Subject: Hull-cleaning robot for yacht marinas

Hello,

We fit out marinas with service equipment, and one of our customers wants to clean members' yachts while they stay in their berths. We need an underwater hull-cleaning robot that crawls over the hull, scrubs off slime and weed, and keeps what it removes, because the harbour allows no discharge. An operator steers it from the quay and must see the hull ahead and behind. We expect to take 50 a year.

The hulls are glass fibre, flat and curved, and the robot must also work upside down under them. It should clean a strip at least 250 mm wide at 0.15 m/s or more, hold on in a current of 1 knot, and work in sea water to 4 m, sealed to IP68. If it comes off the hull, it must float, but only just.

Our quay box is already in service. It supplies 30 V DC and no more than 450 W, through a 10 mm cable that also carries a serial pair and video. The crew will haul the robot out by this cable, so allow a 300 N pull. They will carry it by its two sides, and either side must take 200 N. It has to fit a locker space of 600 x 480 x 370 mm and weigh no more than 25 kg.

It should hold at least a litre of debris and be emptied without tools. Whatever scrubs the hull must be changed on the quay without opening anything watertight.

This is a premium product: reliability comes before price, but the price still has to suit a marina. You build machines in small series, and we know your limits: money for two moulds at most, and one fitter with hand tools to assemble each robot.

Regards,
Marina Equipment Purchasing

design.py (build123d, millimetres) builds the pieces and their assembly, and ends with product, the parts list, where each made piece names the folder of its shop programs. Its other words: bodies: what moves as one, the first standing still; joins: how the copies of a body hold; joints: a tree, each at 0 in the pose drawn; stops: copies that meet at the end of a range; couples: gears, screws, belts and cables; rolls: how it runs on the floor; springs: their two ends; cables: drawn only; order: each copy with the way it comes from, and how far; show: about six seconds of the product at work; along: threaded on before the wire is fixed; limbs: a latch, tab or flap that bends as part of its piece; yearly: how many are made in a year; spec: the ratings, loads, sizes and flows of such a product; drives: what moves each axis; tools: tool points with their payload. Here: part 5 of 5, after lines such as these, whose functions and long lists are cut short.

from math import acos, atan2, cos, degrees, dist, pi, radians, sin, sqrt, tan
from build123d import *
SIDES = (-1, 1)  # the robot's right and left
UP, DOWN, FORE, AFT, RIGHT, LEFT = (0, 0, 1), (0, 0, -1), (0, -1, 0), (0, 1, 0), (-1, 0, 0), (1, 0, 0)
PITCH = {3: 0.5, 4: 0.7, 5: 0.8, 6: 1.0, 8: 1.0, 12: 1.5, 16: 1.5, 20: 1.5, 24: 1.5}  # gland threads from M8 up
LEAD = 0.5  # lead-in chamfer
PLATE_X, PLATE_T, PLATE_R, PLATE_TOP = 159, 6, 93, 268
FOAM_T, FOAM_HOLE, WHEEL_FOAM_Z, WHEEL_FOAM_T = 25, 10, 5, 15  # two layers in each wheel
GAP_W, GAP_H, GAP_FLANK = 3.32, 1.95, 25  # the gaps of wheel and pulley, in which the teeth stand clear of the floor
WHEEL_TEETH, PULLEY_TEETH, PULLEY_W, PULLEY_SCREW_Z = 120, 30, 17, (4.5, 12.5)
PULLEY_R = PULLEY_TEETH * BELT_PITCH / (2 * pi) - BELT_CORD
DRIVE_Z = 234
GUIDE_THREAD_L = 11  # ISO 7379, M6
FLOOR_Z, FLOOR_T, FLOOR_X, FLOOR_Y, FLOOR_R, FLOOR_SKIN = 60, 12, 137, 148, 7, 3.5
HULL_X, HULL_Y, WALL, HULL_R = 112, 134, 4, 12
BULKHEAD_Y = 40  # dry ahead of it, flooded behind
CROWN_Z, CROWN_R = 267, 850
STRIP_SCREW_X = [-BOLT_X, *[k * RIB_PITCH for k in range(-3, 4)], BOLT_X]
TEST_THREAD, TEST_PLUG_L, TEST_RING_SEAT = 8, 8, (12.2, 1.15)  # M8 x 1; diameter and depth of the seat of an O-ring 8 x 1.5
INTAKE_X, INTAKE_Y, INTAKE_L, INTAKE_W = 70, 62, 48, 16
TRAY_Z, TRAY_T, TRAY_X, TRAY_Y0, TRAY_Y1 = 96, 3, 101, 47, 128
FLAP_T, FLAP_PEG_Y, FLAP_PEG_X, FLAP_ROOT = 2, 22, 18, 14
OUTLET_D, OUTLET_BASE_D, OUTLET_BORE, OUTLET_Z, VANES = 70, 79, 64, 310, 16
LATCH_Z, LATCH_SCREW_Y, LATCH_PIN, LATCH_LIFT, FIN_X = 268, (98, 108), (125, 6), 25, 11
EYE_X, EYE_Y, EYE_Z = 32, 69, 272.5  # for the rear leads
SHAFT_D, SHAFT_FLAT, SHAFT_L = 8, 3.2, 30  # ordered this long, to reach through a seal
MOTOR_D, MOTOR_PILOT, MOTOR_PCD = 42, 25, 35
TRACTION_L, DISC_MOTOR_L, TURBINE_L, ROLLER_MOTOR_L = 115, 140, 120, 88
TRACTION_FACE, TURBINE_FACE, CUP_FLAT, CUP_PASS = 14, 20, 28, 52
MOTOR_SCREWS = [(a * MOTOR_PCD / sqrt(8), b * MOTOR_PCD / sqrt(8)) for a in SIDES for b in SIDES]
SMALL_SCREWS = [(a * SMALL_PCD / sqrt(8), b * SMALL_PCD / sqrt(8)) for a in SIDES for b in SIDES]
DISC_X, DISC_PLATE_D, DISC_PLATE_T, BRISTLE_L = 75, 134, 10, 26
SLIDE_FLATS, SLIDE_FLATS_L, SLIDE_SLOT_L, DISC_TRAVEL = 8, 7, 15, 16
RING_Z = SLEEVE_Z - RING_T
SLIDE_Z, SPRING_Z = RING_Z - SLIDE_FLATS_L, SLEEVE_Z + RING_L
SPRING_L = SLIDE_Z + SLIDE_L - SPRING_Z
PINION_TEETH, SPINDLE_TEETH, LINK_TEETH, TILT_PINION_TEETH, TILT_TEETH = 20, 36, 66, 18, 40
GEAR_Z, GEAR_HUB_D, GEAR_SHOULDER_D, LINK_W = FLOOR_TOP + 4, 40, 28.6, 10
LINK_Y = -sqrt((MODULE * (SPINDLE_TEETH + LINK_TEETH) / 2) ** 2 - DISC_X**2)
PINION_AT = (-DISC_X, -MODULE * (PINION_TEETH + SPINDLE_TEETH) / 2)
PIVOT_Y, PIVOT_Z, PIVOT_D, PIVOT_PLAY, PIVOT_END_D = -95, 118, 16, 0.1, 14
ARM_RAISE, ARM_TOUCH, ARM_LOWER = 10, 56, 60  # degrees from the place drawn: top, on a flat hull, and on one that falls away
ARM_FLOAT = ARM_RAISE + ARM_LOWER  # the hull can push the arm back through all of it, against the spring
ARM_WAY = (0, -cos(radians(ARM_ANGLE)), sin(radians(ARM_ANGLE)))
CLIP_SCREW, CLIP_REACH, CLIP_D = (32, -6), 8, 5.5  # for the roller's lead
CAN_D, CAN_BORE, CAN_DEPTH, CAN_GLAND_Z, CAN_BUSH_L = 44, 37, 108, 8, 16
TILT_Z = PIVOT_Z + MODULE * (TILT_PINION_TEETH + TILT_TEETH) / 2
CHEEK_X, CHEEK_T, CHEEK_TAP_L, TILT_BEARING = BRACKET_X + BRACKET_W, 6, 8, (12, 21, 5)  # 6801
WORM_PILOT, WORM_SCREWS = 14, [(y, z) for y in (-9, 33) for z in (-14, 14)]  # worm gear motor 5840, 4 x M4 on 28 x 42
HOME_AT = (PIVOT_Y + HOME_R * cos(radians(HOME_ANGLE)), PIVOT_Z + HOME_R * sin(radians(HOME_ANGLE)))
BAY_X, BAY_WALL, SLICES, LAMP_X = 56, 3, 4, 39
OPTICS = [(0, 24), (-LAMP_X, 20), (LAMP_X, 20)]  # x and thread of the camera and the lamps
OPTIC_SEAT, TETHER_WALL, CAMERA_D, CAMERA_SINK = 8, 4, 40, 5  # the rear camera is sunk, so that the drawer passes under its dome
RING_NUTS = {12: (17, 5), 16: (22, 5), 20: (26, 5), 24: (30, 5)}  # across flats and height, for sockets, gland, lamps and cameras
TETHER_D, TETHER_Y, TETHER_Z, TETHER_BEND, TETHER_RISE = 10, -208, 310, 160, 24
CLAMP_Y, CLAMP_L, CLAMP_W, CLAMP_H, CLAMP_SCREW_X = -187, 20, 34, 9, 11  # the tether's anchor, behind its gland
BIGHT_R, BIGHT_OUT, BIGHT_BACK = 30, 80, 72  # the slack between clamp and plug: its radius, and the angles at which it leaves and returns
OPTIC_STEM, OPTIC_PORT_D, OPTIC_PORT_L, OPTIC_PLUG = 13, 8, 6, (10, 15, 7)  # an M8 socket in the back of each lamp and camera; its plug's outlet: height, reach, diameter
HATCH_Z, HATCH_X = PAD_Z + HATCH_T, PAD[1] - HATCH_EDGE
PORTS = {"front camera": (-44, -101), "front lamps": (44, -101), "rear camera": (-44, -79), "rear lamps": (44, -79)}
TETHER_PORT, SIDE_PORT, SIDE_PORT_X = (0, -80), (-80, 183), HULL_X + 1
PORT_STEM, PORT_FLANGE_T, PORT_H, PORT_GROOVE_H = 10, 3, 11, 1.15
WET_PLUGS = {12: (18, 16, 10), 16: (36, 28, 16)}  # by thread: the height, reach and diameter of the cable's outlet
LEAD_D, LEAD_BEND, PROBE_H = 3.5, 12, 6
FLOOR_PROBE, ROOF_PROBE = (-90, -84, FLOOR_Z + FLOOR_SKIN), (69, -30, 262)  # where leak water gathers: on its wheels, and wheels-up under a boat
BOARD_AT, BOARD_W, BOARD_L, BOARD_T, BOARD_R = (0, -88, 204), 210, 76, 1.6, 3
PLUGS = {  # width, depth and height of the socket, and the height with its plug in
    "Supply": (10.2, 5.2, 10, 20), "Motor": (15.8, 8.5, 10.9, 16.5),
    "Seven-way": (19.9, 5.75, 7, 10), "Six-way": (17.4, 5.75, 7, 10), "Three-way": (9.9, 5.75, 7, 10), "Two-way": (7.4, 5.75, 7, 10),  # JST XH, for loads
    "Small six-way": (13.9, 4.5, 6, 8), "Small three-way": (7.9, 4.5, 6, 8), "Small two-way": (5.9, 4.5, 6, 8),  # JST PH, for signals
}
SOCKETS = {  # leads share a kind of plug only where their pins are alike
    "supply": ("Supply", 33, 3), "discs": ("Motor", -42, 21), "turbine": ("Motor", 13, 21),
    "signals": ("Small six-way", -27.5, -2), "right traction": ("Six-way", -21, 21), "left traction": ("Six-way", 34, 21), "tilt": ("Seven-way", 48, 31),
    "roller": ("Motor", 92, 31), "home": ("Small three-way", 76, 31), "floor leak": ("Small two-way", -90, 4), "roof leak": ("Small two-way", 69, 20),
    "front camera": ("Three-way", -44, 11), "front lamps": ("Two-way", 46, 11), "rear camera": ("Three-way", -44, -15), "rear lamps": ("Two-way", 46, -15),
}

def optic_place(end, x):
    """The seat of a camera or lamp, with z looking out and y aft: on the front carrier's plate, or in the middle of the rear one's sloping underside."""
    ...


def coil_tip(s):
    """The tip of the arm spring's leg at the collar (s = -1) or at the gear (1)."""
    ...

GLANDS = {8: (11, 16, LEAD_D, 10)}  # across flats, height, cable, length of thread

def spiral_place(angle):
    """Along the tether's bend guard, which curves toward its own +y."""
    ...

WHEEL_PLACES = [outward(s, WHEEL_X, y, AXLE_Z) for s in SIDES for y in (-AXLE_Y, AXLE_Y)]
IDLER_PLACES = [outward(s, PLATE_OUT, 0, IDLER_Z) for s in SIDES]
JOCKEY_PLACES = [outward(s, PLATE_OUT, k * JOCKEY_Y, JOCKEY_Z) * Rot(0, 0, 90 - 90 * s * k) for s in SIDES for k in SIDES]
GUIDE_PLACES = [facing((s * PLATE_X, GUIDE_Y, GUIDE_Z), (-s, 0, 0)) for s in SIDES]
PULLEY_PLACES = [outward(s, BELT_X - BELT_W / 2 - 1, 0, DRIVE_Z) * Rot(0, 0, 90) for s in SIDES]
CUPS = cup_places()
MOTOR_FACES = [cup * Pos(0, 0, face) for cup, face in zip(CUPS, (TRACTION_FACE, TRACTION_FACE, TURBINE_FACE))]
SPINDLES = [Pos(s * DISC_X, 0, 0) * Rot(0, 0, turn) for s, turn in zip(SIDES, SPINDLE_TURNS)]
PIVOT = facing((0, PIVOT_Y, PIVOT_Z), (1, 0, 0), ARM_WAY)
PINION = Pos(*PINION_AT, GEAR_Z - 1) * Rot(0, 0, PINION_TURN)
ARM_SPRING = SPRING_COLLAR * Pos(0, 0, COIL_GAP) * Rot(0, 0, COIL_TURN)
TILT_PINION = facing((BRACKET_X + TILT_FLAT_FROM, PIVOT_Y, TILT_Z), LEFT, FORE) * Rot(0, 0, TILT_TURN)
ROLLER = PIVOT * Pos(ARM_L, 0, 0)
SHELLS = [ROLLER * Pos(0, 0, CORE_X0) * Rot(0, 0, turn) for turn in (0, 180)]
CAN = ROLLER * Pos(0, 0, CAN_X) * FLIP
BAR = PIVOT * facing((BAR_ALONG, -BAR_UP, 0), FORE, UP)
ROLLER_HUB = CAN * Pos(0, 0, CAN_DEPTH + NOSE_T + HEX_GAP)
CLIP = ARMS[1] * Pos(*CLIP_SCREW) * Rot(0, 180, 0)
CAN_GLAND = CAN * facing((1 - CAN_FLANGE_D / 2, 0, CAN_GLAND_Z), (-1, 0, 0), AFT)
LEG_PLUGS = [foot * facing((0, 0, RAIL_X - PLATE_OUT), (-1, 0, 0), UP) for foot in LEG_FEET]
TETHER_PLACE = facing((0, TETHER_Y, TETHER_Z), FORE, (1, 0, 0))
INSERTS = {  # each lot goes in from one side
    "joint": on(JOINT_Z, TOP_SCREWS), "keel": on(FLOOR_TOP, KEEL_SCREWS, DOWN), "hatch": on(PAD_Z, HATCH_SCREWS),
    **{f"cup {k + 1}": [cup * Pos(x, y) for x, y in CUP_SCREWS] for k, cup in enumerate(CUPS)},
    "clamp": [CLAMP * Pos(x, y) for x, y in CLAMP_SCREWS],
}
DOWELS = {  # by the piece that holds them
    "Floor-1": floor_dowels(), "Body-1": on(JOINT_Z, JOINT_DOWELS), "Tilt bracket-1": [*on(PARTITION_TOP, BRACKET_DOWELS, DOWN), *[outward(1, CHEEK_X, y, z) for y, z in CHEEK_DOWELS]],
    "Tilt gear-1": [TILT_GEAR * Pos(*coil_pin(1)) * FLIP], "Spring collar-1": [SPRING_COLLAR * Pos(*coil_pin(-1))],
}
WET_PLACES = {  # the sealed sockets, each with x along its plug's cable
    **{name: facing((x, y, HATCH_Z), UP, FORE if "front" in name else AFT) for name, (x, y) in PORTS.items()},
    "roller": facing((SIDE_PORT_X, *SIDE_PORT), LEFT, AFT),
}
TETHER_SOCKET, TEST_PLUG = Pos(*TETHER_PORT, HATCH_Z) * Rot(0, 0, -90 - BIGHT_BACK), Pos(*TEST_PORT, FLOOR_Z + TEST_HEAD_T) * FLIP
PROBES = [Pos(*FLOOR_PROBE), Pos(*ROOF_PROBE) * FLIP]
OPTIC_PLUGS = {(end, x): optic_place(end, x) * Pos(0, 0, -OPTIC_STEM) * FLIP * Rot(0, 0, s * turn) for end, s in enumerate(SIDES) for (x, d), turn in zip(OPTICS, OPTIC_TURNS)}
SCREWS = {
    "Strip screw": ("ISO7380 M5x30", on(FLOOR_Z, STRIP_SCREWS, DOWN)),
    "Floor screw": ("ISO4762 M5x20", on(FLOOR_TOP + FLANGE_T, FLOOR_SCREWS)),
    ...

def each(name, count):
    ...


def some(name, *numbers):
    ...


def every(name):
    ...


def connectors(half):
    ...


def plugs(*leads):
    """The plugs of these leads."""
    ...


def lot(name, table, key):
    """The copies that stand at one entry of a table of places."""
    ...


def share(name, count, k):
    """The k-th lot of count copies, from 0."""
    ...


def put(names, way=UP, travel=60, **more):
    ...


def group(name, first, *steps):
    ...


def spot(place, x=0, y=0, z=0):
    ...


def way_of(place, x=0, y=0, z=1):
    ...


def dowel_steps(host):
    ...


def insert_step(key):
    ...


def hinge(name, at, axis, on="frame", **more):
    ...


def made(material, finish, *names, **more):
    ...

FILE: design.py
def thread(male, d, start, end, pitch=None):
    return {"male": male, "d": d, "pitch": pitch or PITCH[d], "from": list(start), "to": list(end)}


def motor(name, sold_as, grams, holes_at, m, shaft_threads=()):
    return {
        name: {"bought": sold_as, "finish": "black paint", "grams": grams - 15, "threads": [thread(False, m, (x, y, 0), (x, y, -10)) for x, y in holes_at]},
        f"{name} shaft": {"bought": sold_as, "finish": "stainless steel", "grams": 15, "threads": list(shaft_threads)},
    }


def rubber(sold_as):
    return {"bought": sold_as, "material": "rubber NBR", "finish": "black rubber"}


def lip_seal(sizes):
    return rubber(f"lip seal DIN 3760 AS {sizes} for 2 bar, NBR, with grit lip and A4 spring, packed with grease")


def connector(name, sold_as, m, grams):
    """A sealed socket with its lead to the board, and the angled plug that is moulded on the cable outside."""
    lock = (0, 0, PORT_FLANGE_T + 0.5), (0, 0, PORT_H)
    return {
        f"{name} socket": {"bought": f"underwater bulkhead socket M{m}, {sold_as}, keyed, with lead", "material": STAINLESS, "finish": "stainless steel", "grams": grams,
                           "threads": [thread(True, m, (0, 0, 0), (0, 0, -PORT_STEM)), thread(True, m, *lock)]},
        f"{name} plug": {"bought": f"underwater angled plug M{m}, {sold_as}, keyed", "material": "PA6", "finish": "black plastic", "threads": [thread(False, m, *lock)]},
    }


def optic_threads(m):
    return [thread(True, m, (0, 0, 0), (0, 0, -OPTIC_STEM)), thread(True, OPTIC_PORT_D, (0, 0, -OPTIC_STEM), (0, 0, -OPTIC_STEM - OPTIC_PORT_L))]


def bristle(sold_as, grams):
    """A brush maker tufts these to the drawing, and each tuft is drawn as one solid"""
    return {"bought": sold_as, "material": "PA6", "finish": "#141414 plastic", "grams": grams}


ALUMINIUM, SHEET, STAINLESS, ACETAL, NYLON = "aluminium 6061-T6", "aluminium 5052-H32", "stainless steel 316", "acetal (POM)", "PA12"
ACROSS = (1, 0, 0)
HANDS, ENDS = ("right", "left"), ("Front", "Rear")
CUP_NAMES = [*each("Traction cup", 2), "Turbine cup-1"]
WHEELS = [f"{hand} {end} wheel" for hand in HANDS for end in ("front", "rear")]
END_PLATES = [f"{hand.capitalize()} {end} end plate" for hand in HANDS for end in ("front", "rear")]
JOCKEYS = [f"{hand} {end} jockey" for hand in HANDS for end in ("front", "rear")]

pieces = {
    **made(ALUMINIUM, "aluminium", "Floor", "Partition", "Partition post", "Traction cup", "Turbine cup", "Motor can", "Tilt bracket", "Jockey sleeve", "Link gear", "Tilt gear",
           "Tilt cheek", "Spring collar", "Arm stop", "Hatch", "Seal holder"),
    **made(ALUMINIUM, "#9a958c paint", "Side plate"),
    **made(ALUMINIUM, "#1b1b1d paint", "Idle arm", "Motor arm"),
    **made(ALUMINIUM, "black anodised aluminium", "Roller stub", "Cross bar", "Bar block"),
    **made(SHEET, "aluminium", "Front hood", "Rear hood"),
    **made(STAINLESS, "stainless steel", "Axle", "Wheel cap", "Brush cap", "Small cap", "Idler pin", "Sleeve", "Slide shaft", "Link post", "Pinion", "Tilt pinion", "Pivot shaft", "Roller hub",
           "Rail", "Front leg", "Rear leg", *END_PLATES, "Driver"),
    **made(STAINLESS, "stainless steel", "Disc spring"),
    **made("spring steel", "blackened steel", "Arm spring"),
    **made(ACETAL, "white plastic", "Edge strip", "Guide roller", "Guide ring", "Spindle gear", "Pivot bush", "Can bush"),
    **made(ACETAL, "black plastic", "Idler", "Jockey", "Brush flange", "Leg plug"),
    **made(NYLON, "#e2291f paint", "Body", "Top", "Filter drawer"),
    **made("ASA", "#ecebe7 plastic", "Wheel"),
    **made(NYLON, "white plastic", "Right post", "Left post"),
    **made(NYLON, "#4d4c5c plastic", "Drive cover", "Idler guard", "Deflector"),
    **made(NYLON, "#26252a plastic", "Corner block", "Outlet cover", "Right tail cap", "Left tail cap", "Front carrier", "Rear carrier", "Impeller", "Roller core", "Tether clamp"),
    **made("rubber EPDM", "#37363d rubber", "Tread", "Flap", "Wiper"),
    **made("foam", "#55555a plastic", "Wheel float", "Front float", "Rear float", "Side float", "Door float"),
    **made("FR4", "green plastic", "Control board"),
    **motor("Traction motor", "brushless planetary gear motor 42 mm, 30 V 45 W, 49:1, with built-in driver, current limit and Hall sensors", 600, MOTOR_SCREWS, 4),
    **motor("Disc motor", "brushless planetary gear motor 42 mm, 30 V 180 W, 4.3:1, with built-in driver, current limit and tacho", 890, MOTOR_SCREWS, 4),
    **motor("Turbine motor", "brushless motor 42 mm, 30 V 130 W, 3000 rpm, with built-in driver, current limit and tacho", 680, MOTOR_SCREWS, 4, [thread(False, 4, (0, 0, SHAFT_L), (0, 0, SHAFT_L - 11))]),
    **motor("Roller motor", "brushless planetary gear motor 36 mm, 30 V 35 W, 19:1, with built-in driver, current limit and tacho", 380, SMALL_SCREWS, 3),
    **motor("Tilt motor", "DC worm gear motor 5840, 30 V 15 W, 670:1, self-locking, with Hall encoder", 360, WORM_SCREWS, 4),
    "Drive pulley": {"bought": "timing pulley T5, 30 teeth, 17 wide, bore 8, 2 x M5, anodised", "material": ALUMINIUM, "finish": "aluminium",
                     "threads": [thread(False, 5, (PULLEY_R - GAP_H, 0, z), (SHAFT_D / 2, 0, z)) for z in PULLEY_SCREW_Z]},
    "Belt": {"bought": "toothed belt 12 T5/1115, polyurethane with aramid cords", "material": "TPU", "finish": "#1c1c1e rubber", "grams": 28},
    "Flange bush": {"bought": "polymer flange bush 16 x 18 x 17", "material": ACETAL, "finish": "dark grey plastic"},
    "Spindle bearing inner": {"bought": "BEARING 6805"},
    "Spindle bearing outer": {"bought": "BEARING 6805"},  # clearance C3
    "Link bearing inner": {"bought": "BEARING 6000"},
    "Link bearing outer": {"bought": "BEARING 6000"},  # clearance C4
    "Tilt bearing inner": {"bought": "BEARING 6801"},
    "Tilt bearing outer": {"bought": "BEARING 6801"},
    "Motor seal": lip_seal("8 x 16 x 5"),
    "Pivot seal": lip_seal("16 x 24 x 5"),
    "Spindle seal": lip_seal("28 x 35 x 4"),
    "Hull cord": rubber("O-ring 245 x 3, NBR"),
    "Hatch cord": rubber("O-ring 140 x 2, NBR"),
    "Socket O-ring": {"bought": "ORING 13x1.5"},
    "Tether O-ring": {"bought": "ORING 17x1.5"},
    "Cup O-ring": {"bought": "ORING 47x2"},
    "Pivot O-ring": {"bought": "ORING 27x2"},
    "Can O-ring": {"bought": "ORING 38x1.5"},
    "Holder O-ring": {"bought": "ORING 40x1.5"},
    "Test O-ring": {"bought": "ORING 8x1.5"},
    "Disc brush": bristle("disc brush 150, 0.3 mm polyamide bristles", 165),
    "Brush shell": bristle("half shell of a roller brush 90 x 54 x 252, 0.3 mm polyamide bristles", 140),
    "Side skirt": bristle("strip brush 218 x 30, polyamide", 20),
    "Rear skirt": bristle("strip brush 302 x 58 in an angle holder, polyamide", 55),
    "Filter bag": {"bought": "filter bag 200 x 80 x 90, polyester mesh 100 micron", "material": "fabric", "finish": "white plastic", "grams": 20},  # sewn to size
    "Drawcord": {"bought": "polyester cord 2 mm", "material": "fabric", "finish": "black plastic", "grams": 2},
    **{name: {"bought": "spring claw latch 50 mm, stainless", "material": STAINLESS, "finish": "stainless steel"} for name in ("Latch", "Latch claw")},
    "Cable clip": {"bought": "P-clip 3.5 mm, polyamide", "material": "PA6", "finish": "black plastic"},
    "Camera": {"bought": "underwater dome camera, PAL, 150 degrees, 12 V 1.5 W, M24, with M8 socket", "finish": "clear", "grams": 55, "threads": optic_threads(24)},
    "Lamp": {"bought": "underwater LED spot 10-30 V 3 W, M20, with M8 socket", "finish": "chrome", "grams": 25, "threads": optic_threads(20)},
    "Optic plug": {"bought": "underwater angled plug M8, 3 poles, 3 A, keyed, moulded on its lead", "material": "PA6", "finish": "black plastic",
                   "threads": [thread(False, OPTIC_PORT_D, (0, 0, LEAD), (0, 0, OPTIC_PORT_L))]},
    "Tether gland": {"bought": "cable gland M20 x 1.5 with spiral bend guard, IP68", "material": "PA6", "finish": "#c4c4d0 plastic", "threads": [thread(True, 20, (0, 0, 0), (0, 0, -10))]},
    **connector("Wet", "4 poles, 3 A", 12, 16),
    **connector("Tether", "2 poles of 15 A and 6 for signals", 16, 32),
    "Test plug": {"bought": "screw plug M8 x 1 with collar and hexagon socket, A4", "material": STAINLESS, "finish": "stainless steel", "threads": [thread(True, TEST_THREAD, (0, 0, 0), (0, 0, -TEST_PLUG_L))]},
    "Home switch": {"bought": "Hall switch M5, 3.3 V, with lead", "material": "PA6", "finish": "black plastic", "threads": [thread(True, 5, (0, 0, 0), (0, 0, -CHEEK_T - 1))]},
    "Home magnet": {"bought": "MAGNET 4x3"},
    "Leak probe": {"bought": "water probe with two pins, with lead", "material": "PA6", "finish": "black plastic"},
    "Anode": {"bought": "disc anode 40 x 10, aluminium-zinc-indium", "material": ALUMINIUM, "finish": "aluminium"},
    "Small gland": {"bought": "cable gland M8 x 1 with O-ring, long thread, IP68", "material": "PA6", "finish": "black plastic", "threads": [thread(True, 8, (0, 0, 0), (0, 0, -GLANDS[8][3]))]},
    "Guide pin": {"bought": "shoulder screw ISO 7379 8 x 20, A4", "material": STAINLESS, "finish": "stainless steel", "threads": [thread(True, 6, (0, 0, 0), (0, 0, -GUIDE_THREAD_L))]},
    "Key": {"bought": "parallel key DIN 6885 AB 5 x 5 x 11, A4", "material": STAINLESS, "finish": "stainless steel"},
    "Gear key": {"bought": "parallel key DIN 6885 A 4 x 4 x 20, A4", "material": STAINLESS, "finish": "stainless steel"},
    "Retaining ring": {"bought": "spiral retaining ring for a 25 mm shaft, two turns of flat wire, A4", "material": STAINLESS, "finish": "stainless steel"},  # drawn as one ring
    "Saddle washer": {"bought": "saddle washer M6 for 15 mm tube, polyamide", "material": "PA6", "finish": "black plastic"},
    **{name: {"bought": "washer DIN 7349 4.3 x 12 x 1.6, A4", "material": STAINLESS, "finish": "stainless steel"} for name in ("Link washer", "Bearing washer")},
    "Jockey washer": {"bought": "washer DIN 440 6.6 x 22 x 2, A4", "material": STAINLESS, "finish": "stainless steel"},
    **{f"{kind} {half}": {"bought": f"{sold_as}, {half}", "material": "PA6", "finish": finish} for half in ("socket", "plug") for kind, sold_as, finish in (
        ("Supply", "connector XT30, 2 poles, 15 A", "yellow plastic"), ("Motor", "connector JST VH, 4 poles, 10 A", "white plastic"),
        ("Six-way", "connector JST XH, 6 poles, 3 A", "white plastic"), ("Three-way", "connector JST XH, 3 poles, 3 A", "white plastic"),
        ("Seven-way", "connector JST XH, 7 poles, 3 A", "white plastic"), ("Two-way", "connector JST XH, 2 poles, 3 A", "white plastic"),
        ("Small six-way", "connector JST PH, 6 poles, 2 A", "white plastic"), ("Small three-way", "connector JST PH, 3 poles, 2 A", "white plastic"),
        ("Small two-way", "connector JST PH, 2 poles, 2 A", "white plastic"))},
    **{name: {"bought": f"gland lock nut M{m} x {PITCH[m]}, polyamide", "material": "PA6", "finish": "grey plastic", "threads": [thread(False, m, (0, 0, 0), (0, 0, RING_NUTS[m][1]))]}
       for name, m in {"Socket nut": 12, "Tether nut": 16, "Lock nut": 20, "Camera nut": 24}.items()},
    "Clinch nut": {"bought": "CLINCH M4", "material": "stainless steel A286", "finish": "stainless steel"},  # the precipitation-hardened kind, for stainless sheet
    "Insert": {"bought": "INSERT M4x8", "material": STAINLESS, "finish": "stainless steel"},
    "Tie insert": {"bought": "INSERT M5x10", "material": STAINLESS, "finish": "stainless steel"},
    **{name: {"bought": size, "material": STAINLESS, "finish": "stainless steel"} for name, size in {
        "Tilt pin": "ISO2338 4x28", "Dowel": "ISO2338 4x12", "Drive finger": "ISO2338 8x35", "Strip nut": "ISO7040 M5", "Bar nut": "ISO7040 M5", "Bar washer": "ISO7089 M5",
        **{name: size for name, (size, places) in SCREWS.items()}}.items()},
}

bodies = {
    "frame": ["Floor-1"],
    **{name: [f"Wheel-{k + 1}", *share("Wheel float", 2, k), *share("Tread", 2, k), *share("Flange bush", 2, k)] for k, name in enumerate(WHEELS)},
    **{name: [f"Jockey-{k + 1}"] for k, name in enumerate(JOCKEYS)},
    "link gear": ["Link gear-1", "Link bearing outer-1"],
    "disc pinion": ["Pinion-1", "Pinion set screw-1", "Disc motor shaft-1"],
    "tilt pinion": ["Tilt pinion-1", "Tilt bearing inner-1", "Tilt motor shaft-1"],
    "tilt gear": ["Tilt gear-1", "Home magnet-1", "Arm spring-1", *lot("Dowel", DOWELS, "Tilt gear-1")],
    "turbine": ["Impeller-1", "Impeller screw-1", "Turbine motor shaft-1"],
    "arm": ["Pivot shaft-1", "Spring collar-1", *lot("Dowel", DOWELS, "Spring collar-1"), *each("Tilt pin", 2), *each("Key", 2),
            "Idle arm-1", "Motor arm-1", "Roller stub-1", "Motor can-1", "Can O-ring-1", "Roller motor-1", "Motor seal-4", "Small gland-1",
            "Brush cap-3", *some("Small cap", 3, 4), *some("Cap screw", 5, 6, 7), *every("Arm screw"), *every("Roller motor screw"), "Cable clip-1", "Clip screw-1",
            "Cross bar-1", "Wiper-1", *each("Bar block", 2), *each("Bar washer", 12), *each("Bar nut", 6), *every("Bar screw"), *every("Bar end screw"), *every("Block screw")],
    "roller": ["Roller core-1", "Can bush-1", "Flange bush-9", "Roller motor shaft-1", "Roller hub-1", "Hub set screw-1", *each("Brush shell", 2), *every("Shell screw")],
    "latch": ["Latch claw-1"],
    "drawer": ["Filter drawer-1", "Door float-1", *each("Flap", 2), "Filter bag-1", "Drawcord-1"],
}
joints = [
    *[hinge(name, spot(place), ACROSS) for name, place in zip([*WHEELS, *JOCKEYS], [*WHEEL_PLACES, *JOCKEY_PLACES])],
    hinge("link gear", (0, LINK_Y, GEAR_Z), UP),
    hinge("disc pinion", (*PINION_AT, GEAR_Z), UP),
    hinge("tilt pinion", spot(TILT_PINION), ACROSS),
    hinge("turbine", spot(MOTOR_FACES[2]), UP),
    hinge("arm", spot(PIVOT), ACROSS, moves="tilt gear", range=[-ARM_RAISE, ARM_LOWER]),
    hinge("arm float", spot(PIVOT), ACROSS, "tilt gear", moves="arm", range=[-ARM_FLOAT, 0], after={"arm": ARM_LOWER}),
    hinge("roller", spot(ROLLER), ACROSS, "arm"),
    hinge("latch", (0, LATCH_PIN[0], LATCH_Z + LATCH_PIN[1]), ACROSS, range=[0, LATCH_LIFT], holds_by=["Latch-1", "Latch claw-1"]),
    {"name": "drawer", "type": "slide", "on": "frame", "moves": "drawer", "at": [0, HULL_Y, TRAY_Z], "axis": list(AFT), "range": [0, HULL_Y - BULKHEAD_Y], "comes_out": True, "after": {"latch": LATCH_LIFT}},
]
joins = [
    *[[insert, {"joint": "Body-1", "keel": "Body-1", "clamp": "Front carrier-1"}.get(key, "Top-1"), "press"] for key in INSERTS for insert in lot("Insert", INSERTS, key)],  # knurled, and melted in
    *[[dowel, host, "press"] for host in DOWELS for dowel in lot("Dowel", DOWELS, host)],
    *[[insert, "Top-1", "press"] for insert in each("Tie insert", 4)],  # knurled, and melted in
    *[[f"Motor seal-{k + 1}", seat, "press"] for k, seat in enumerate([*CUP_NAMES, "Motor can-1"])],
    *[[f"{name}-{k + 1}", f"{end} carrier-1", "glue"] for name, end in (("Front float", "Front"), ("Rear float", "Rear")) for k in range(2 * SLICES)],
    *[[ring, "Roller core-1", "press"] for ring in ("Can bush-1", "Flange bush-9")],
    *[[nut, f"{name}-1", "press"] for k, name in enumerate(END_PLATES) for nut in share("Clinch nut", 2, k)],
    *[[screw, cup, "glue"] for k, cup in enumerate(CUP_NAMES) for screw in share("Motor screw", 4, k)],  # sealant under head and shank shuts their holes
    *[[screw, "Motor can-1", "glue"] for screw in every("Roller motor screw")],  # sealant under head and shank shuts their holes
    *[[part, f"Wheel-{k + 1}", how] for k in range(4) for parts, how in ((share("Tread", 2, k), "glue"), (share("Wheel float", 2, k), "glue"), (share("Flange bush", 2, k), "press")) for part in parts],
    ["Link bearing outer-1", "Link gear-1", "press"],
    *[[pin, "Pivot shaft-1", "press"] for pin in each("Tilt pin", 2)],
    ["Tilt bearing inner-1", "Tilt pinion-1", "press"],
    ["Tilt pinion-1", "Tilt motor shaft-1", "glue"],  # the flat drives it; retaining compound takes up the play
    ["Home magnet-1", "Tilt gear-1", "glue"],
    ["Leak probe-1", "Floor-1", "glue"],
    ["Leak probe-2", "Top-1", "glue"],
    ["Drawcord-1", "Filter bag-1", "tie"],
    ["Door float-1", "Filter drawer-1", "glue"],
    *[[socket, "Control board-1", "solder"] for socket in connectors("socket")],
    *[[plug, socket, "press"] for plug, socket in zip(connectors("plug"), connectors("socket"))],  # contacts and ramps hold the plugs
]
couples = [
    {"follows": "disc pinion", "drive": "right spindle", "ratio": -SPINDLE_TEETH / PINION_TEETH, "between": ["Pinion-1", "Spindle gear-1"]},
    {"follows": "link gear", "drive": "right spindle", "ratio": -SPINDLE_TEETH / LINK_TEETH, "between": ["Link gear-1", "Spindle gear-1"]},
    {"follows": "left spindle", "drive": "link gear", "ratio": -LINK_TEETH / SPINDLE_TEETH, "between": ["Spindle gear-2", "Link gear-1"]},
    {"follows": "tilt pinion", "drive": "arm", "ratio": -TILT_TEETH / TILT_PINION_TEETH, "between": ["Tilt pinion-1", "Tilt gear-1"]},
]
drives = [
    {"joint": "right spindle", "by": ["Disc motor-1", "Disc motor shaft-1"], "rated": 1.7, "peak": 3.5, "speed": 5100},  # for both discs
    {"joint": "turbine", "by": ["Turbine motor-1", "Turbine motor shaft-1"], "rated": 0.3, "peak": 0.6, "speed": 18000},
    {"joint": "arm", "by": ["Tilt motor-1", "Tilt motor shaft-1"], "rated": 8, "peak": 14, "speed": 22},
    {"joint": "roller", "by": ["Roller motor-1", "Roller motor shaft-1"], "rated": 0.8, "peak": 2, "speed": 1500},
]
stops = [
    {"joint": "drawer", "at": 0, "between": ["Filter drawer-1", "Body-1"]},
    *[{"joint": "arm", "at": angle, "between": ["Idle arm-1", f"Arm stop-{k + 1}"]} for k, angle in enumerate((-ARM_RAISE, ARM_LOWER))],
    *[{"joint": "arm float", "at": angle, "between": ["Tilt pin-1", "Tilt gear-1"]} for angle in (-ARM_FLOAT, 0)],
]
springs = [{"copy": "Arm spring-1", "from": ["tilt gear", list(spot(ARM_SPRING, *coil_tip(1)))], "to": ["arm", list(spot(ARM_SPRING, *coil_tip(-1)))]}]
for k, (s, hand) in enumerate(zip(SIDES, HANDS)):
    n, spindle, disc, pulley, wheel = k + 1, f"{hand} spindle", f"{hand} disc", f"{hand} pulley", WHEELS[2 * k]
    bodies |= {
        pulley: [f"Drive pulley-{n}", *share("Pulley set screw", 2, k), f"Traction motor shaft-{n}"],
        f"{hand} idler": [f"Idler-{n}"],
        f"{hand} guide": [f"Guide roller-{n}"],
        spindle: [f"Sleeve-{n}", f"Spindle gear-{n}", f"Gear key-{n}", f"Driver-{n}", f"Guide ring-{n}", f"Disc spring-{n}", *share("Drive finger", 2, k), *share("Ring screw", 2, k),
                  *some("Spindle bearing inner", n, n + 2), *some("Retaining ring", n, n + 2)],
        disc: [f"Slide shaft-{n}", f"Brush flange-{n}", f"Disc brush-{n}", f"Brush cap-{n}", f"Brush screw-{n}"],
    }
    joints += [
        hinge(pulley, spot(PULLEY_PLACES[k]), ACROSS),
        hinge(f"{hand} idler", spot(IDLER_PLACES[k]), ACROSS),
        hinge(f"{hand} guide", spot(GUIDE_PLACES[k]), ACROSS),
        hinge(spindle, (s * DISC_X, 0, GEAR_Z), UP),
        {"name": disc, "type": "slide", "on": spindle, "moves": disc, "at": [s * DISC_X, 0, RING_Z], "axis": list(DOWN), "range": [0, DISC_TRAVEL]},  # its own suction draws a disc out
    ]
    stops += [{"joint": disc, "at": 0, "between": [f"Brush flange-{n}", f"Guide ring-{n}"]}, {"joint": disc, "at": DISC_TRAVEL, "between": [f"Slide shaft-{n}", f"Guide ring-{n}"]}]
    springs += [{"copy": f"Disc spring-{n}", "from": [spindle, [s * DISC_X, 0, SPRING_Z]], "to": [disc, [s * DISC_X, 0, SPRING_Z + SPRING_L]]}]
    couples += [
        {"follows": pulley, "drive": wheel, "between": [f"Drive pulley-{n}", f"Wheel-{2 * n - 1}"], "belt": f"Belt-{n}"},
        {"follows": WHEELS[2 * k + 1], "drive": wheel, "between": [f"Wheel-{2 * n}", f"Wheel-{2 * n - 1}"], "belt": f"Belt-{n}"},
        {"follows": f"{hand} idler", "drive": wheel, "between": [f"Idler-{n}", f"Wheel-{2 * n - 1}"], "belt": f"Belt-{n}"},
        *[{"follows": JOCKEYS[j], "drive": wheel, "between": [f"Jockey-{j + 1}", f"Wheel-{2 * n - 1}"], "belt": f"Belt-{n}", "crossed": True} for j in (2 * k, 2 * k + 1)],
    ]
    drives += [{"joint": wheel, "by": [f"Traction motor-{n}", f"Traction motor shaft-{n}"], "rated": 12, "peak": 24, "speed": 108}]
    joins += [
        *[[pin, f"Side plate-{n}", "press"] for pin in (*share("Axle", 2, k), f"Idler pin-{n}")],
        [f"Side float-{2 * n - 1}", f"Side plate-{n}", "glue"],
        [f"Side float-{2 * n}", f"Side float-{2 * n - 1}", "glue"],
        [f"Spindle seal-{n}", f"Seal holder-{n}", "press"],
        [f"Spindle bearing outer-{n}", "Floor-1", "press"],
        [f"Spindle bearing outer-{n + 2}", "Partition-1", "press"],
        *[[ring, f"Sleeve-{n}", "press"] for ring in some("Spindle bearing inner", n, n + 2)],
        *[[finger, f"Driver-{n}", "press"] for finger in share("Drive finger", 2, k)],
        [f"Pivot bush-{n}", "Body-1", "press"],
        [f"Pivot seal-{n}", f"Pivot bush-{n}", "press"],
        [f"Flap-{n}", "Filter drawer-1", "snap"],
    ]


def bearing(name, k):
    return [f"{name} bearing inner-{k}", f"{name} bearing outer-{k}"]


def motor_unit(name, k=1):
    return [f"{name} motor-{k}", f"{name} motor shaft-{k}"]


def cup_group(k, name, n):
    out, back = way_of(CUPS[k]), way_of(CUPS[k], z=-1)
    return group(f"cup {k + 1}", CUP_NAMES[k], put(motor_unit(name, n), back, 80), put(share("Motor screw", 4, k), out, 30), put(f"Motor seal-{k + 1}", out, 40), put(f"Cup O-ring-{k + 1}", back, 150))


def spindle_steps(k):
    """The dry side of a spindle: the sleeve goes into the floor with its lower bearing on it."""
    n = k + 1
    return [group(f"spindle {n}", f"Sleeve-{n}", put(bearing("Spindle", n)), put(f"Gear key-{n}", way_of(SPINDLES[k], 1, 0, 0), 10)), put(f"@spindle {n}"), put(f"Spindle gear-{n}")]


def seal_steps(k):
    """The wet side of a spindle, all from below; a seal is changed by these steps alone."""
    n = k + 1
    return [
        group(f"holder {n}", f"Seal holder-{n}", put(f"Spindle seal-{n}", UP, 20), put(f"Holder O-ring-{n}", UP, 20)), put(f"@holder {n}", DOWN), put(share("Holder screw", 4, k), DOWN),
        group(f"driver {n}", f"Driver-{n}", put(share("Drive finger", 2, k), DOWN)), put(f"@driver {n}", DOWN), {"put": [f"Retaining ring-{n}"], "in_place": "wound"},
        group(f"plunger {n}", f"Slide shaft-{n}", put(f"Disc spring-{n}", DOWN, 70), put(f"Guide ring-{n}", DOWN)), put(f"@plunger {n}", DOWN, 110), put(share("Ring screw", 2, k), DOWN),
    ]


def side_steps(k):
    n, out, back = k + 1, (SIDES[k], 0, 0), (-SIDES[k], 0, 0)
    post = HANDS[k].capitalize()
    wheels = []
    for w in (2 * k, 2 * k + 1):
        wheels += [
            group(WHEELS[w], f"Wheel-{w + 1}", *[put(foam, back) for foam in share("Wheel float", 2, w)], put(f"Tread-{2 * w + 1}", back), put(f"Tread-{2 * w + 2}", out),
                  put(f"Flange bush-{2 * w + 1}", back), put(f"Flange bush-{2 * w + 2}", out)),
            put(f"@{WHEELS[w]}", out, 70),
        ]
    return [
        put(f"{post} tail cap-1", UP), put(share("Tail screw", 2, k)),
        group(f"side {n}", f"Side plate-{n}", put(share("Axle", 2, k), back, 70), put(f"Idler pin-{n}", out), put(f"{post} post-1", back), put(f"Post screw-{n}", out),
              *[put(foam, back) for foam in share("Side float", 2, k)], put([*share("Arm stop", 2, k), f"Anode-{n}"], back), put([*share("Stop screw", 2, k), f"Anode screw-{n}"], back),
              put(f"Guide roller-{n}", back), put(f"Guide pin-{n}", back), put(f"Side skirt-{n}", back), put(share("Skirt screw", 3, k), back)),
        put(f"@side {n}", out, 100),
        put([*share("Plate screw", 4, k), f"Front tie screw-{n}", f"Rear tie screw-{n}"], out, 70),
        cup_group(k, "Traction", n), put(f"@cup {n}", out, 120), put(share("Cup screw", 4, k), out),
        put(f"Drive pulley-{n}", out), put(share("Pulley set screw", 2, k), UP, 25), put(f"Idler-{n}", out),
        *wheels,
        put(share("Wheel cap", 2, k), out), put(share("Cap screw", 2, k), out),
        {"put": [f"Belt-{n}"], "in_place": "wound"},  # slipped over the treads while the jockeys are off
        *[put(share(name, 2, k), out) for name in ("Jockey sleeve", "Jockey", "Jockey washer", "Jockey bolt")],
        put(f"Idler guard-{n}", out), put(f"Small cap-{n}", out), put(f"Guard screw-{n}", out),
        put(f"Drive cover-{n}", out), put(share("Cover screw", 3, k), out),
    ]

def box_steps(end):
    """A float box without its hood. The outermost slices of foam slide in under the bosses."""
    name, look, slices = ENDS[end], optic_place(end, 0), each(f"{ENDS[end]} float", 2 * SLICES)
    return group(f"{name} box", f"{name} carrier-1", *([] if end else [insert_step("clamp")]),
                 *[{"put": [slices[(k + 1) * SLICES - 1]], "path": [[-s * FOAM_T, 0, 0], [0, 0, 60]]} for k, s in enumerate(SIDES)],
                 *[put(slice_) for k, slice_ in enumerate(slices) if (k + 1) % SLICES],
                 put([f"Camera-{end + 1}", *share("Lamp", 2, end)], way_of(look), 40), put([f"Camera nut-{end + 1}", *share("Lock nut", 2, end)], way_of(look, z=-1), 60),
                 put(share("Optic plug", len(OPTICS), end), way_of(look, z=-1), 50),
                 *[step for k, s in enumerate(SIDES) for step in (
                     group(f"{name} end {k + 1}", f"{END_PLATES[2 * k + end]}-1", put(share("Clinch nut", 2, 2 * k + end), (-s, 0, 0))), put(f"@{name} end {k + 1}", (s, 0, 0)), put(f"End screw-{2 * k + end + 1}", (s, 0, 0)))])


def hood_steps(end):
    return [put(f"{ENDS[end]} hood-1"), put(share("Hood screw", 4, end), (FORE, AFT)[end]), put(share("Lid screw", 2, end))]


def rail_steps(k):
    n, out = k + 1, (SIDES[k], 0, 0)
    return [
        group(f"rail {n}", f"Rail-{n}", put(f"Corner block-{2 * n - 1}", FORE), put(f"Corner block-{2 * n}", AFT), put([f"Front leg-{n}", f"Rear leg-{n}"], DOWN),
              *[put(f"Leg plug-{p + 1}", way_of(LEG_PLUGS[p]), 25) for p in (2 * k, 2 * k + 1)]),
        put(share("Saddle washer", 2, k), out), put(f"@rail {n}", out), put(share("Saddle washer", 2, k + 2), out), put(share("Leg bolt", 2, k), out),
    ]


HATCH_PORTS = [*zip(each("Wet socket", 4), each("Socket O-ring", 4)), ("Tether socket-1", "Tether O-ring-1")]
order = [
    {"put": ["Floor-1"]}, *dowel_steps("Floor-1"), put("Leak probe-1"),
    *spindle_steps(0), *spindle_steps(1),
    put(["Link post-1", *each("Partition post", 4)]),
    group("link", "Link gear-1", put(bearing("Link", 1))), put("@link"), put("Link washer-1"), put("Link screw-1"),
    group("partition", "Partition-1", put(motor_unit("Disc")), put(share("Motor screw", 4, 3), DOWN), put("Pinion-1", DOWN), put("Pinion set screw-1", way_of(PINION, 1, 0, 0), 20)),
    put("@partition"), put(every("Partition screw")), put(bearing("Spindle", 3)), put(bearing("Spindle", 4)), put(each("Bearing washer", 4)), put(every("Bearing screw")),
    {"put": some("Retaining ring", 3, 4), "in_place": "wound"}, *seal_steps(0), *seal_steps(1),
    *[group(f"pivot bush {k + 1}", f"Pivot bush-{k + 1}", put(f"Pivot O-ring-{k + 1}", (-s, 0, 0)), put(f"Pivot seal-{k + 1}", (s, 0, 0))) for k, s in enumerate(SIDES)],
    group("side socket", "Wet socket-5", put("Socket O-ring-5", RIGHT, 20)),
    group("body", "Body-1", insert_step("joint"), insert_step("keel"), *dowel_steps("Body-1"), put("@pivot bush 1", RIGHT), put("@pivot bush 2", LEFT), put("@side socket", LEFT), put("Socket nut-5", RIGHT, 20),
          put("Hull cord-1", DOWN)),
    put("@body", UP, 200), put(every("Floor screw"), UP, 160), put(every("Keel screw"), DOWN), put(each("Edge strip", 2), DOWN), put(every("Strip screw"), DOWN),
    *[{"put": share("Strip nut", len(STRIP_SCREW_X), k), "path": [[0, 0, 12], [0, 30 * s, 0]]} for k, s in enumerate(SIDES)],
    group("tilt gear", "Tilt gear-1", *dowel_steps("Tilt gear-1"), put("Home magnet-1", LEFT)),
    group("arm float", "Spring collar-1", *dowel_steps("Spring collar-1"), put("Arm spring-1", LEFT), put("@tilt gear", LEFT)),
    put("@arm float", UP, 140), put("Pivot shaft-1", LEFT, 320), *[put(pin, way_of(PIVOT, 0, -1, 0), 40) for pin in each("Tilt pin", 2)],
    group("tilt pinion", "Tilt pinion-1", put(bearing("Tilt", 1), LEFT)),
    group("tilt drive", "Tilt bracket-1", *dowel_steps("Tilt bracket-1"), put(motor_unit("Tilt"), RIGHT), put(every("Tilt motor screw"), LEFT), put("@tilt pinion", LEFT),
          put("Tilt cheek-1", LEFT), put([*every("Cheek screw"), "Home switch-1"], LEFT)),
    put("@tilt drive", UP, 120), put(every("Bracket screw")),
    group("board", "Control board-1", put(connectors("socket"))), put("@board"), put(every("Board screw")), put(plugs("discs", "tilt", "home", "floor leak", "roller")), put("Hull cord-2"),
    cup_group(2, "Turbine", 1),
    group("top", "Top-1", *[insert_step(key) for key in ("hatch", "cup 1", "cup 2", "cup 3")], put(share("Tie insert", 2, 0), RIGHT), put(share("Tie insert", 2, 1), LEFT), put("Leak probe-2", DOWN),
          put("@cup 3", UP, 140), put(every("Turbine cup screw")), put("Impeller-1"), put("Impeller screw-1")),
    put("@top", UP, 120), put(every("Top screw")), put("Outlet cover-1"), put(every("Outlet screw")),
    group("roller", "Roller core-1", put("Flange bush-9", RIGHT), put("Can bush-1", LEFT)),
    group("motor arm", "Motor can-1", put(motor_unit("Roller"), LEFT, 150), put(every("Roller motor screw"), RIGHT), put("Motor seal-4", RIGHT), put("Small gland-1", way_of(CAN_GLAND), 20),
          put("Roller hub-1", RIGHT), put("Hub set screw-1", way_of(ROLLER_HUB, 0, 1, 0), 20),
          put("Can O-ring-1", LEFT), put("Motor arm-1", LEFT), put(share("Arm screw", 3, 1), LEFT), put("Cable clip-1", RIGHT), put("Clip screw-1", RIGHT), put("Bar block-2", RIGHT), put("Block screw-2", RIGHT)),
    group("idle arm", "Idle arm-1", put("Roller stub-1", LEFT), put(share("Arm screw", 3, 0), RIGHT), put("Brush cap-3", RIGHT), put("Cap screw-7", RIGHT), put("Bar block-1", LEFT), put("Block screw-1", LEFT)),
    put(each("Key", 2), ARM_WAY, 10), put("@motor arm", LEFT, 160), put("Small cap-4", LEFT), put("Cap screw-6", LEFT), put("Wet plug-5", LEFT, 30),
    put("@roller", RIGHT, 280), put("@idle arm", RIGHT), put("Small cap-3", RIGHT), put("Cap screw-5", RIGHT),
    *[put(names, way_of(shell, 0, 1, 0), 50) for k, shell in enumerate(SHELLS) for names in (f"Brush shell-{k + 1}", share("Shell screw", 3, k))],
    group("bar", "Cross bar-1", put("Wiper-1", way_of(BAR, z=-1)), put(share("Bar washer", 6, 0), way_of(BAR)), put(every("Bar screw"), way_of(BAR)),
          put(share("Bar washer", 6, 1), way_of(BAR, z=-1)), put(each("Bar nut", 6), way_of(BAR, z=-1))),
    put("@bar", UP, 90), put(every("Bar end screw"), way_of(BAR), 15),
    put(["Deflector-1", "Rear skirt-1"], DOWN), put([*every("Deflector screw"), *share("Skirt screw", 3, 2)], DOWN),
    *side_steps(0), *side_steps(1),
    # The leads of the traction motors, the turbine, the roof's probe and the hatch's sockets are plugged through the open hatch
    *[group(f"socket {n}", stem, put(ring, DOWN, 20)) for n, (stem, ring) in enumerate(HATCH_PORTS)],
    group("hatch", "Hatch-1", *[put(f"@socket {n}") for n in range(len(HATCH_PORTS))], put([*each("Socket nut", 4), "Tether nut-1"], DOWN)),
    put(plugs("right traction", "left traction", "turbine", "roof leak", "supply", "signals", *PORTS)), put("Hatch cord-1"), put("@hatch"), put(every("Hatch screw")),
    # The closed hull is tested under vacuum at its port, which is then plugged
    group("test plug", "Test plug-1", put("Test O-ring-1", UP, 20)), put("@test plug", DOWN, 30),
    put(each("Brush flange", 2), DOWN), put(each("Disc brush", 2), DOWN), put(each("Brush cap", 2), DOWN), put(every("Brush screw"), DOWN),
    group("filter", "Filter drawer-1", put("Door float-1", FORE, 140), put(each("Flap", 2), UP, 20), {"put": ["Filter bag-1"], "in_place": "opened"}, {"put": ["Drawcord-1"], "in_place": "tied"}),
    put("@filter", AFT, 140), {"put": ["Latch-1", "Latch claw-1"], "path": [[0, 5, 0.5], [0, 0, 40]]}, put(every("Latch screw")),
    box_steps(0), box_steps(1), put("@Front box"), put("@Rear box"),
    *rail_steps(0), put(share("Corner screw", 4, 0), RIGHT), *rail_steps(1), put(share("Corner screw", 4, 1), LEFT),
    put([*each("Wet plug", 4), "Tether plug-1"]), put("Lock nut-5"), put("Tether clamp-1"), put(every("Clamp screw")), *hood_steps(0), *hood_steps(1), put("Tether gland-1", FORE),
]


def cable(d, *stations, finish="black rubber"):
    """Each station is a point and the cable's heading there, on the frame unless it names a body."""
    return {"d": d, "finish": finish, "through": [[body[0] if body else "frame", [round(v, 2) for v in point], [round(v, 3) for v in heading]] for point, heading, *body in stations]}


def plug(name):
    kind, x, y = SOCKETS[name]
    return (BOARD_AT[0] + x, BOARD_AT[1] + y, BOARD_AT[2] + BOARD_T + PLUGS[kind][3]), DOWN


def over_the_edge(name):
    """Up behind the board, and down into a plug."""
    (x, y, z), down = plug(name)
    return ((x, y + 2 * LEAD_BEND, z), UP), ((x, y + LEAD_BEND, z + LEAD_BEND), FORE), plug(name)


def hairpin(name):
    """From a socket in the hatch outward and back to its plug, so that the hatch can be laid aside."""
    (x, y), ((px, py, pz), down) = PORTS[name], plug(name)
    s, high, low = (x > 0) - (x < 0), STEM_Z - LEAD_BEND, pz + LEAD_BEND
    reach, r = s * (59 if "front" in name else 68), dist((y, high), (py, low)) / 2
    return [((x, y, STEM_Z), DOWN), ((reach, y, high), (s, 0, 0)), ((reach + s * r, (y + py) / 2, (high + low) / 2), (0, (py - y) / (2 * r), (low - high) / (2 * r))), ((reach, py, low), (-s, 0, 0)), plug(name)]


def wet_plug(name):
    height, reach, d = WET_PLUGS[12]
    return spot(WET_PLACES[name], reach, 0, height), way_of(WET_PLACES[name], -1, 0, 0)


def traction_lead(s, name):
    """From the motor's end, in a loop that lets the cup come right out."""
    end, r, z, x = s * (PLATE_X + TRACTION_FACE - TRACTION_L), LEAD_BEND, DRIVE_Z - 10, plug(name)[0][0]
    low, inward, out = z - 2 * r, (-s, 0, 0), (s, 0, 0)
    return [((end, -r, z), inward), ((end - s * r, -r, z - r), DOWN), ((end, -r, low), out), ((s * 88, -r, low), out), ((s * (88 + r), 0, low), AFT), ((s * 88, r, low), inward),
            ((s * (34 + r), r, low), inward), ((s * 34, 0, low), FORE), ((x, -30, low + 2), FORE), *over_the_edge(name)]


def optic_plug(end, x):
    height, reach, d = OPTIC_PLUG
    return spot(OPTIC_PLUGS[end, x], reach, 0, height), way_of(OPTIC_PLUGS[end, x], 1, 0, 0)


def lamp_link(end):
    """Both lamp plugs of a box are moulded on one lead, which goes on from the left one round the camera's plug."""
    height, reach, d = OPTIC_PLUG
    middle = optic_place(end, 0) * Pos(0, SIDES[end] * 9, CAMERA_SINK * end - OPTIC_STEM - height)
    return [optic_plug(end, -LAMP_X), (spot(middle), LEFT), (spot(optic_place(end, LAMP_X), OPTIC_PORT_D / 2 + 1, 0, -OPTIC_STEM - height), LEFT)]


def tether_bight():
    """From the clamp out to the right, down and back to the plug: 30 mm of slack, so that no pull reaches the socket."""
    height, reach, d = WET_PLUGS[16]
    here, heading, outlet, stations = Vector(0, CLAMP_Y + CLAMP_L / 2, TETHER_Z), Vector(AFT), spot(TETHER_SOCKET, reach, 0, height), []
    fall = (TETHER_Z - outlet[2]) / 2
    for turn, (sink, slope) in zip((BIGHT_OUT, -BIGHT_OUT, -BIGHT_BACK), ((0, 0), (0.5, 1), (1.5, 1))):
        stations.append((tuple(here - Vector(UP) * sink * fall), tuple(heading - Vector(UP) * slope * fall / (BIGHT_R * radians(BIGHT_OUT)))))
        here += heading.rotate(Axis.Z, turn / 2) * 2 * BIGHT_R * abs(sin(radians(turn / 2)))
        heading = heading.rotate(Axis.Z, turn)
    return [*stations, (outlet, tuple(heading))]


def from_the_rear(s):
    """Out of the rear box, through an eye, round the outlet and into the front box."""
    x, z = s * PORTS["rear lamps"][0], CROWN_Z + 7.5
    return [((s * EYE_X, 144, 286), (0, -0.6, -0.8)), ((s * EYE_X, 120, EYE_Z), FORE), ((s * EYE_X, EYE_Y - 7, EYE_Z), FORE),
            ((x, 16, z), FORE), ((x, -40, z), FORE), ((x, -51.5, z + 6), (0, -0.54, 0.84))]


# Supply: the box on the quay gives 30 V DC, 15 A, through the tether's two cores, and trips above that; its stop button cuts this, and the board stops all motors when the link falls silent.
# Rails on the board: 30 V, measured by a shunt and split among branch fuses; 12 V, 1 A from a step-down converter (cameras); 3.3 V, 0.1 A (controller, link, sensors).
# Each motor's driver limits what it takes from the 30 V rail, and gives its peak torque at part speed: discs 6 A, turbine 3.6 A, traction 2 x 1.35 A, roller 1.2 A, tilt 0.85 A.
# With lamps (0.4 A) and converter (0.15 A) that is 14.9 A. The controller stops any of the six motors whose tacho or encoder stands still, and slows the discs when the shunt nears 15 A.
# Traction motors: own drivers, 3 A fuse each; speed, direction, brake and tacho lines on a six-way lead each.
# Disc motor, turbine and roller motor: own drivers, 8 A, 5 A and 2 A fuses; speed and tacho lines on a four-way lead each. All five speed lines are pulled low.
# Tilt motor, with its encoder on six cores and a seven-way plug: a DRV8871 bridge that chops at 0.85 A, behind a 1.5 A fuse.
# Home switch: 3.3 V, a three-way lead. Leak probes on the floor and in the roof: 3.3 V, a two-way lead each; either gives the alarm.
# Lamps: 30 V, 0.2 A for each pair, one MOSFET and a 1 A fuse. Cameras: 12 V, 0.13 A each; their video and the RS-485 pair, which a TVS array guards at its plug, go up the tether.
GUARD_TIP = TETHER_PLACE * spiral_place(TETHER_RISE)
STEM_Z = HATCH_Z - PORT_STEM
ARM_BIGHT = [((133, PIVOT_Y + 12, 142), AFT), ((133, -58, 142), AFT), ((132, -38, 162), UP), ((131, -58, SIDE_PORT[1]), FORE)]  # over the pivot and back; it pays out as the arm goes down
cables = [
    cable(TETHER_D, ((0, -550, 693), (0, 0.25, -0.97)), ((0, -453, 462), (0, 0.56, -0.83)), (spot(GUARD_TIP), way_of(GUARD_TIP, z=-1)), (spot(TETHER_PLACE, z=34), AFT), *tether_bight()),
    cable(5, ((2, TETHER_PORT[1], STEM_Z), DOWN), ((2, -96, STEM_Z - 16), FORE), ((2, -108, STEM_Z - 16), FORE), ((17.5, -123.5, 242), LEFT), ((33, -108, 241.6), AFT), ((33, -101, 241.6), AFT), plug("supply"), finish="red rubber"),
    cable(LEAD_D, ((-3.5, TETHER_PORT[1], STEM_Z), DOWN), ((-3.5, -92, STEM_Z - 12), FORE), ((-3.5, -104, STEM_Z - 12), FORE), ((-15.5, -119.5, 237.3), (-0.78, 0, -0.63)), ((-27.5, -104, 227.6), AFT), plug("signals"),
          finish="grey rubber"),
    *[cable(LEAD_D, *hairpin(name)) for name in PORTS],
    *[cable(LEAD_D, *traction_lead(s, f"{hand} traction")) for s, hand in zip(SIDES, HANDS)],
    cable(LEAD_D, ((PINION_AT[0] + MOTOR_D / 2 - 1, PINION_AT[1], 185), LEFT), ((*over_the_edge("discs")[0][0][:2], 198), UP), *over_the_edge("discs")),
    cable(LEAD_D, (spot(MOTOR_FACES[2], 0, -10, -TURBINE_L), DOWN), ((6.5, -26.5, 120), (0.37, -0.93, 0)), ((*over_the_edge("turbine")[0][0][:2], 138), UP), *over_the_edge("turbine")),
    cable(LEAD_D, ((*over_the_edge("tilt")[0][0][:2], TILT_Z + 15), UP), *over_the_edge("tilt")),
    cable(2.5, ((96, HOME_AT[0] + 4, HOME_AT[1]), AFT), ((96, -64, 150), UP), ((96, -64, 160), UP), ((*over_the_edge("home")[0][0][:2], 205), UP), *over_the_edge("home")),
    cable(2.5, (spot(PROBES[0], z=PROBE_H), UP), ((*FLOOR_PROBE[:2], 112), UP), ((-102, -57, 170), UP), ((-102, -57, 215.6), UP), ((-96, -70.5, 230.4), (0.41, -0.91, 0)), plug("floor leak")),
    cable(2.5, (spot(PROBES[1], z=PROBE_H), DOWN), *[(spot(PROBES[1], 0, y, PROBE_H + LEAD_BEND), FORE) for y in (LEAD_BEND, 2 * LEAD_BEND)], plug("roof leak")),
    cable(LEAD_D, (spot(CAN, -8, 0, CAN_DEPTH - ROLLER_MOTOR_L), way_of(CAN, z=-1), "arm"), (spot(CAN_GLAND, z=-11), way_of(CAN_GLAND), "arm"), (spot(CAN_GLAND, z=26), way_of(CAN_GLAND), "arm"),
          *[(spot(CLIP, x, -CLIP_REACH, CLIP_D / 2), way_of(CLIP, 1, 0, 0), "arm") for x in (-4, 4)], *ARM_BIGHT, wet_plug("roller")),
    cable(LEAD_D, (spot(WET_PLACES["roller"], z=-PORT_STEM), RIGHT), ((SIDE_PORT_X - PORT_STEM - LEAD_BEND, SIDE_PORT[0] + LEAD_BEND, SIDE_PORT[1]), AFT),
          ((*over_the_edge("roller")[0][0][:2], 200), UP), *over_the_edge("roller")),
    cable(LEAD_D, optic_plug(0, 0), ((-28, -135, 287), (-0.9, 0.44, 0)), wet_plug("front camera")),
    cable(LEAD_D, optic_plug(0, LAMP_X), wet_plug("front lamps")),
    cable(LEAD_D, optic_plug(1, 0), *from_the_rear(-1), wet_plug("rear camera")),
    cable(LEAD_D, optic_plug(1, LAMP_X), *from_the_rear(1), wet_plug("rear lamps")),
    *[cable(2.5, *lamp_link(end)) for end in (0, 1)],
]

product = {
    "name": "Hull-cleaning robot",
    "yearly": 50,
    "pieces": pieces,
    "bodies": bodies,
    "joins": joins,
    "joints": joints,
    "stops": stops,
    "couples": couples,
    "springs": springs,
    "limbs": [{"name": f"{hand} flap", "of": f"Flap-{k + 1}", "box": [[-INTAKE_L, -INTAKE_W, -1], [INTAKE_L, FLAP_ROOT, FLAP_T + 1]], "at": [s * INTAKE_X, INTAKE_Y + FLAP_ROOT, TRAY_Z + TRAY_T + FLAP_T],
               "axis": [-1, 0, 0], "range": [0, 45]} for k, (s, hand) in enumerate(zip(SIDES, HANDS))],
    "drives": drives,
    "tools": [{"on": "Roller core-1", "at": list(spot(ROLLER)), "payload_kg": 1}],  # the roller's pressure on the hull
    "rolls": {"along": list(FORE), "wheels": [[name, f"Tread-{2 * k + 2}"] for k, name in enumerate(WHEELS)]},
    "cables": cables,
    "order": order,
    "show": [
        {"move": {"arm": ARM_LOWER, "arm float": ARM_TOUCH - ARM_LOWER, "roller": 360, "turbine": 720, "right spindle": 360, "right flap": 30, "left flap": 30}, "seconds": 2},
        {"move": {"roll": 250, "roller": 1440, "turbine": 2880, "right spindle": 1440, "right disc": 7.8, "left disc": 7.8}, "seconds": 3, "steady": True},
        {"move": {"arm": 0, "arm float": 0, "roller": 1800, "turbine": 3600, "right spindle": 1800, "right disc": 0, "left disc": 0, "right flap": 0, "left flap": 0}, "seconds": 1.5},
    ],
    # It displaces about 22.1 litres, so it just floats in the sea. It crawls at 0.19 m/s and sweeps 300 mm.
    # Spinning at 850 rpm, the discs suck themselves down, and their springs press it on with 133 N on a flat hull. Wheels-up, the roller takes 13 N of that, the front wheels 45 N and the rear ones 75 N.
    "spec": {
        "size": [430, None, 330], "grams": 22400, "volts": 30, "watts": 450, "ip": 68,
        "loads": [{"on": "Rail-1", "newtons": 200, "way": list(UP)}, {"on": "Side plate-1", "newtons": 300, "way": list(UP)}, {"on": "Tether gland-1", "newtons": 100, "way": list(FORE)}, {"joint": "arm", "newton_metres": 14},
                  {"on": "Tether clamp-1", "newtons": 300, "way": list(FORE)}],  # the pull that the tether must take; the robot is hauled out by the eyes of its side plates
        "flows": [{"of": "sea water", "bar": 0.05, "in": [INTAKE_X, INTAKE_Y, FLOOR_Z + 2], "out": [21, 4, OUTLET_Z - 6], "open": {"right flap": 45, "left flap": 45}}],
    },
}
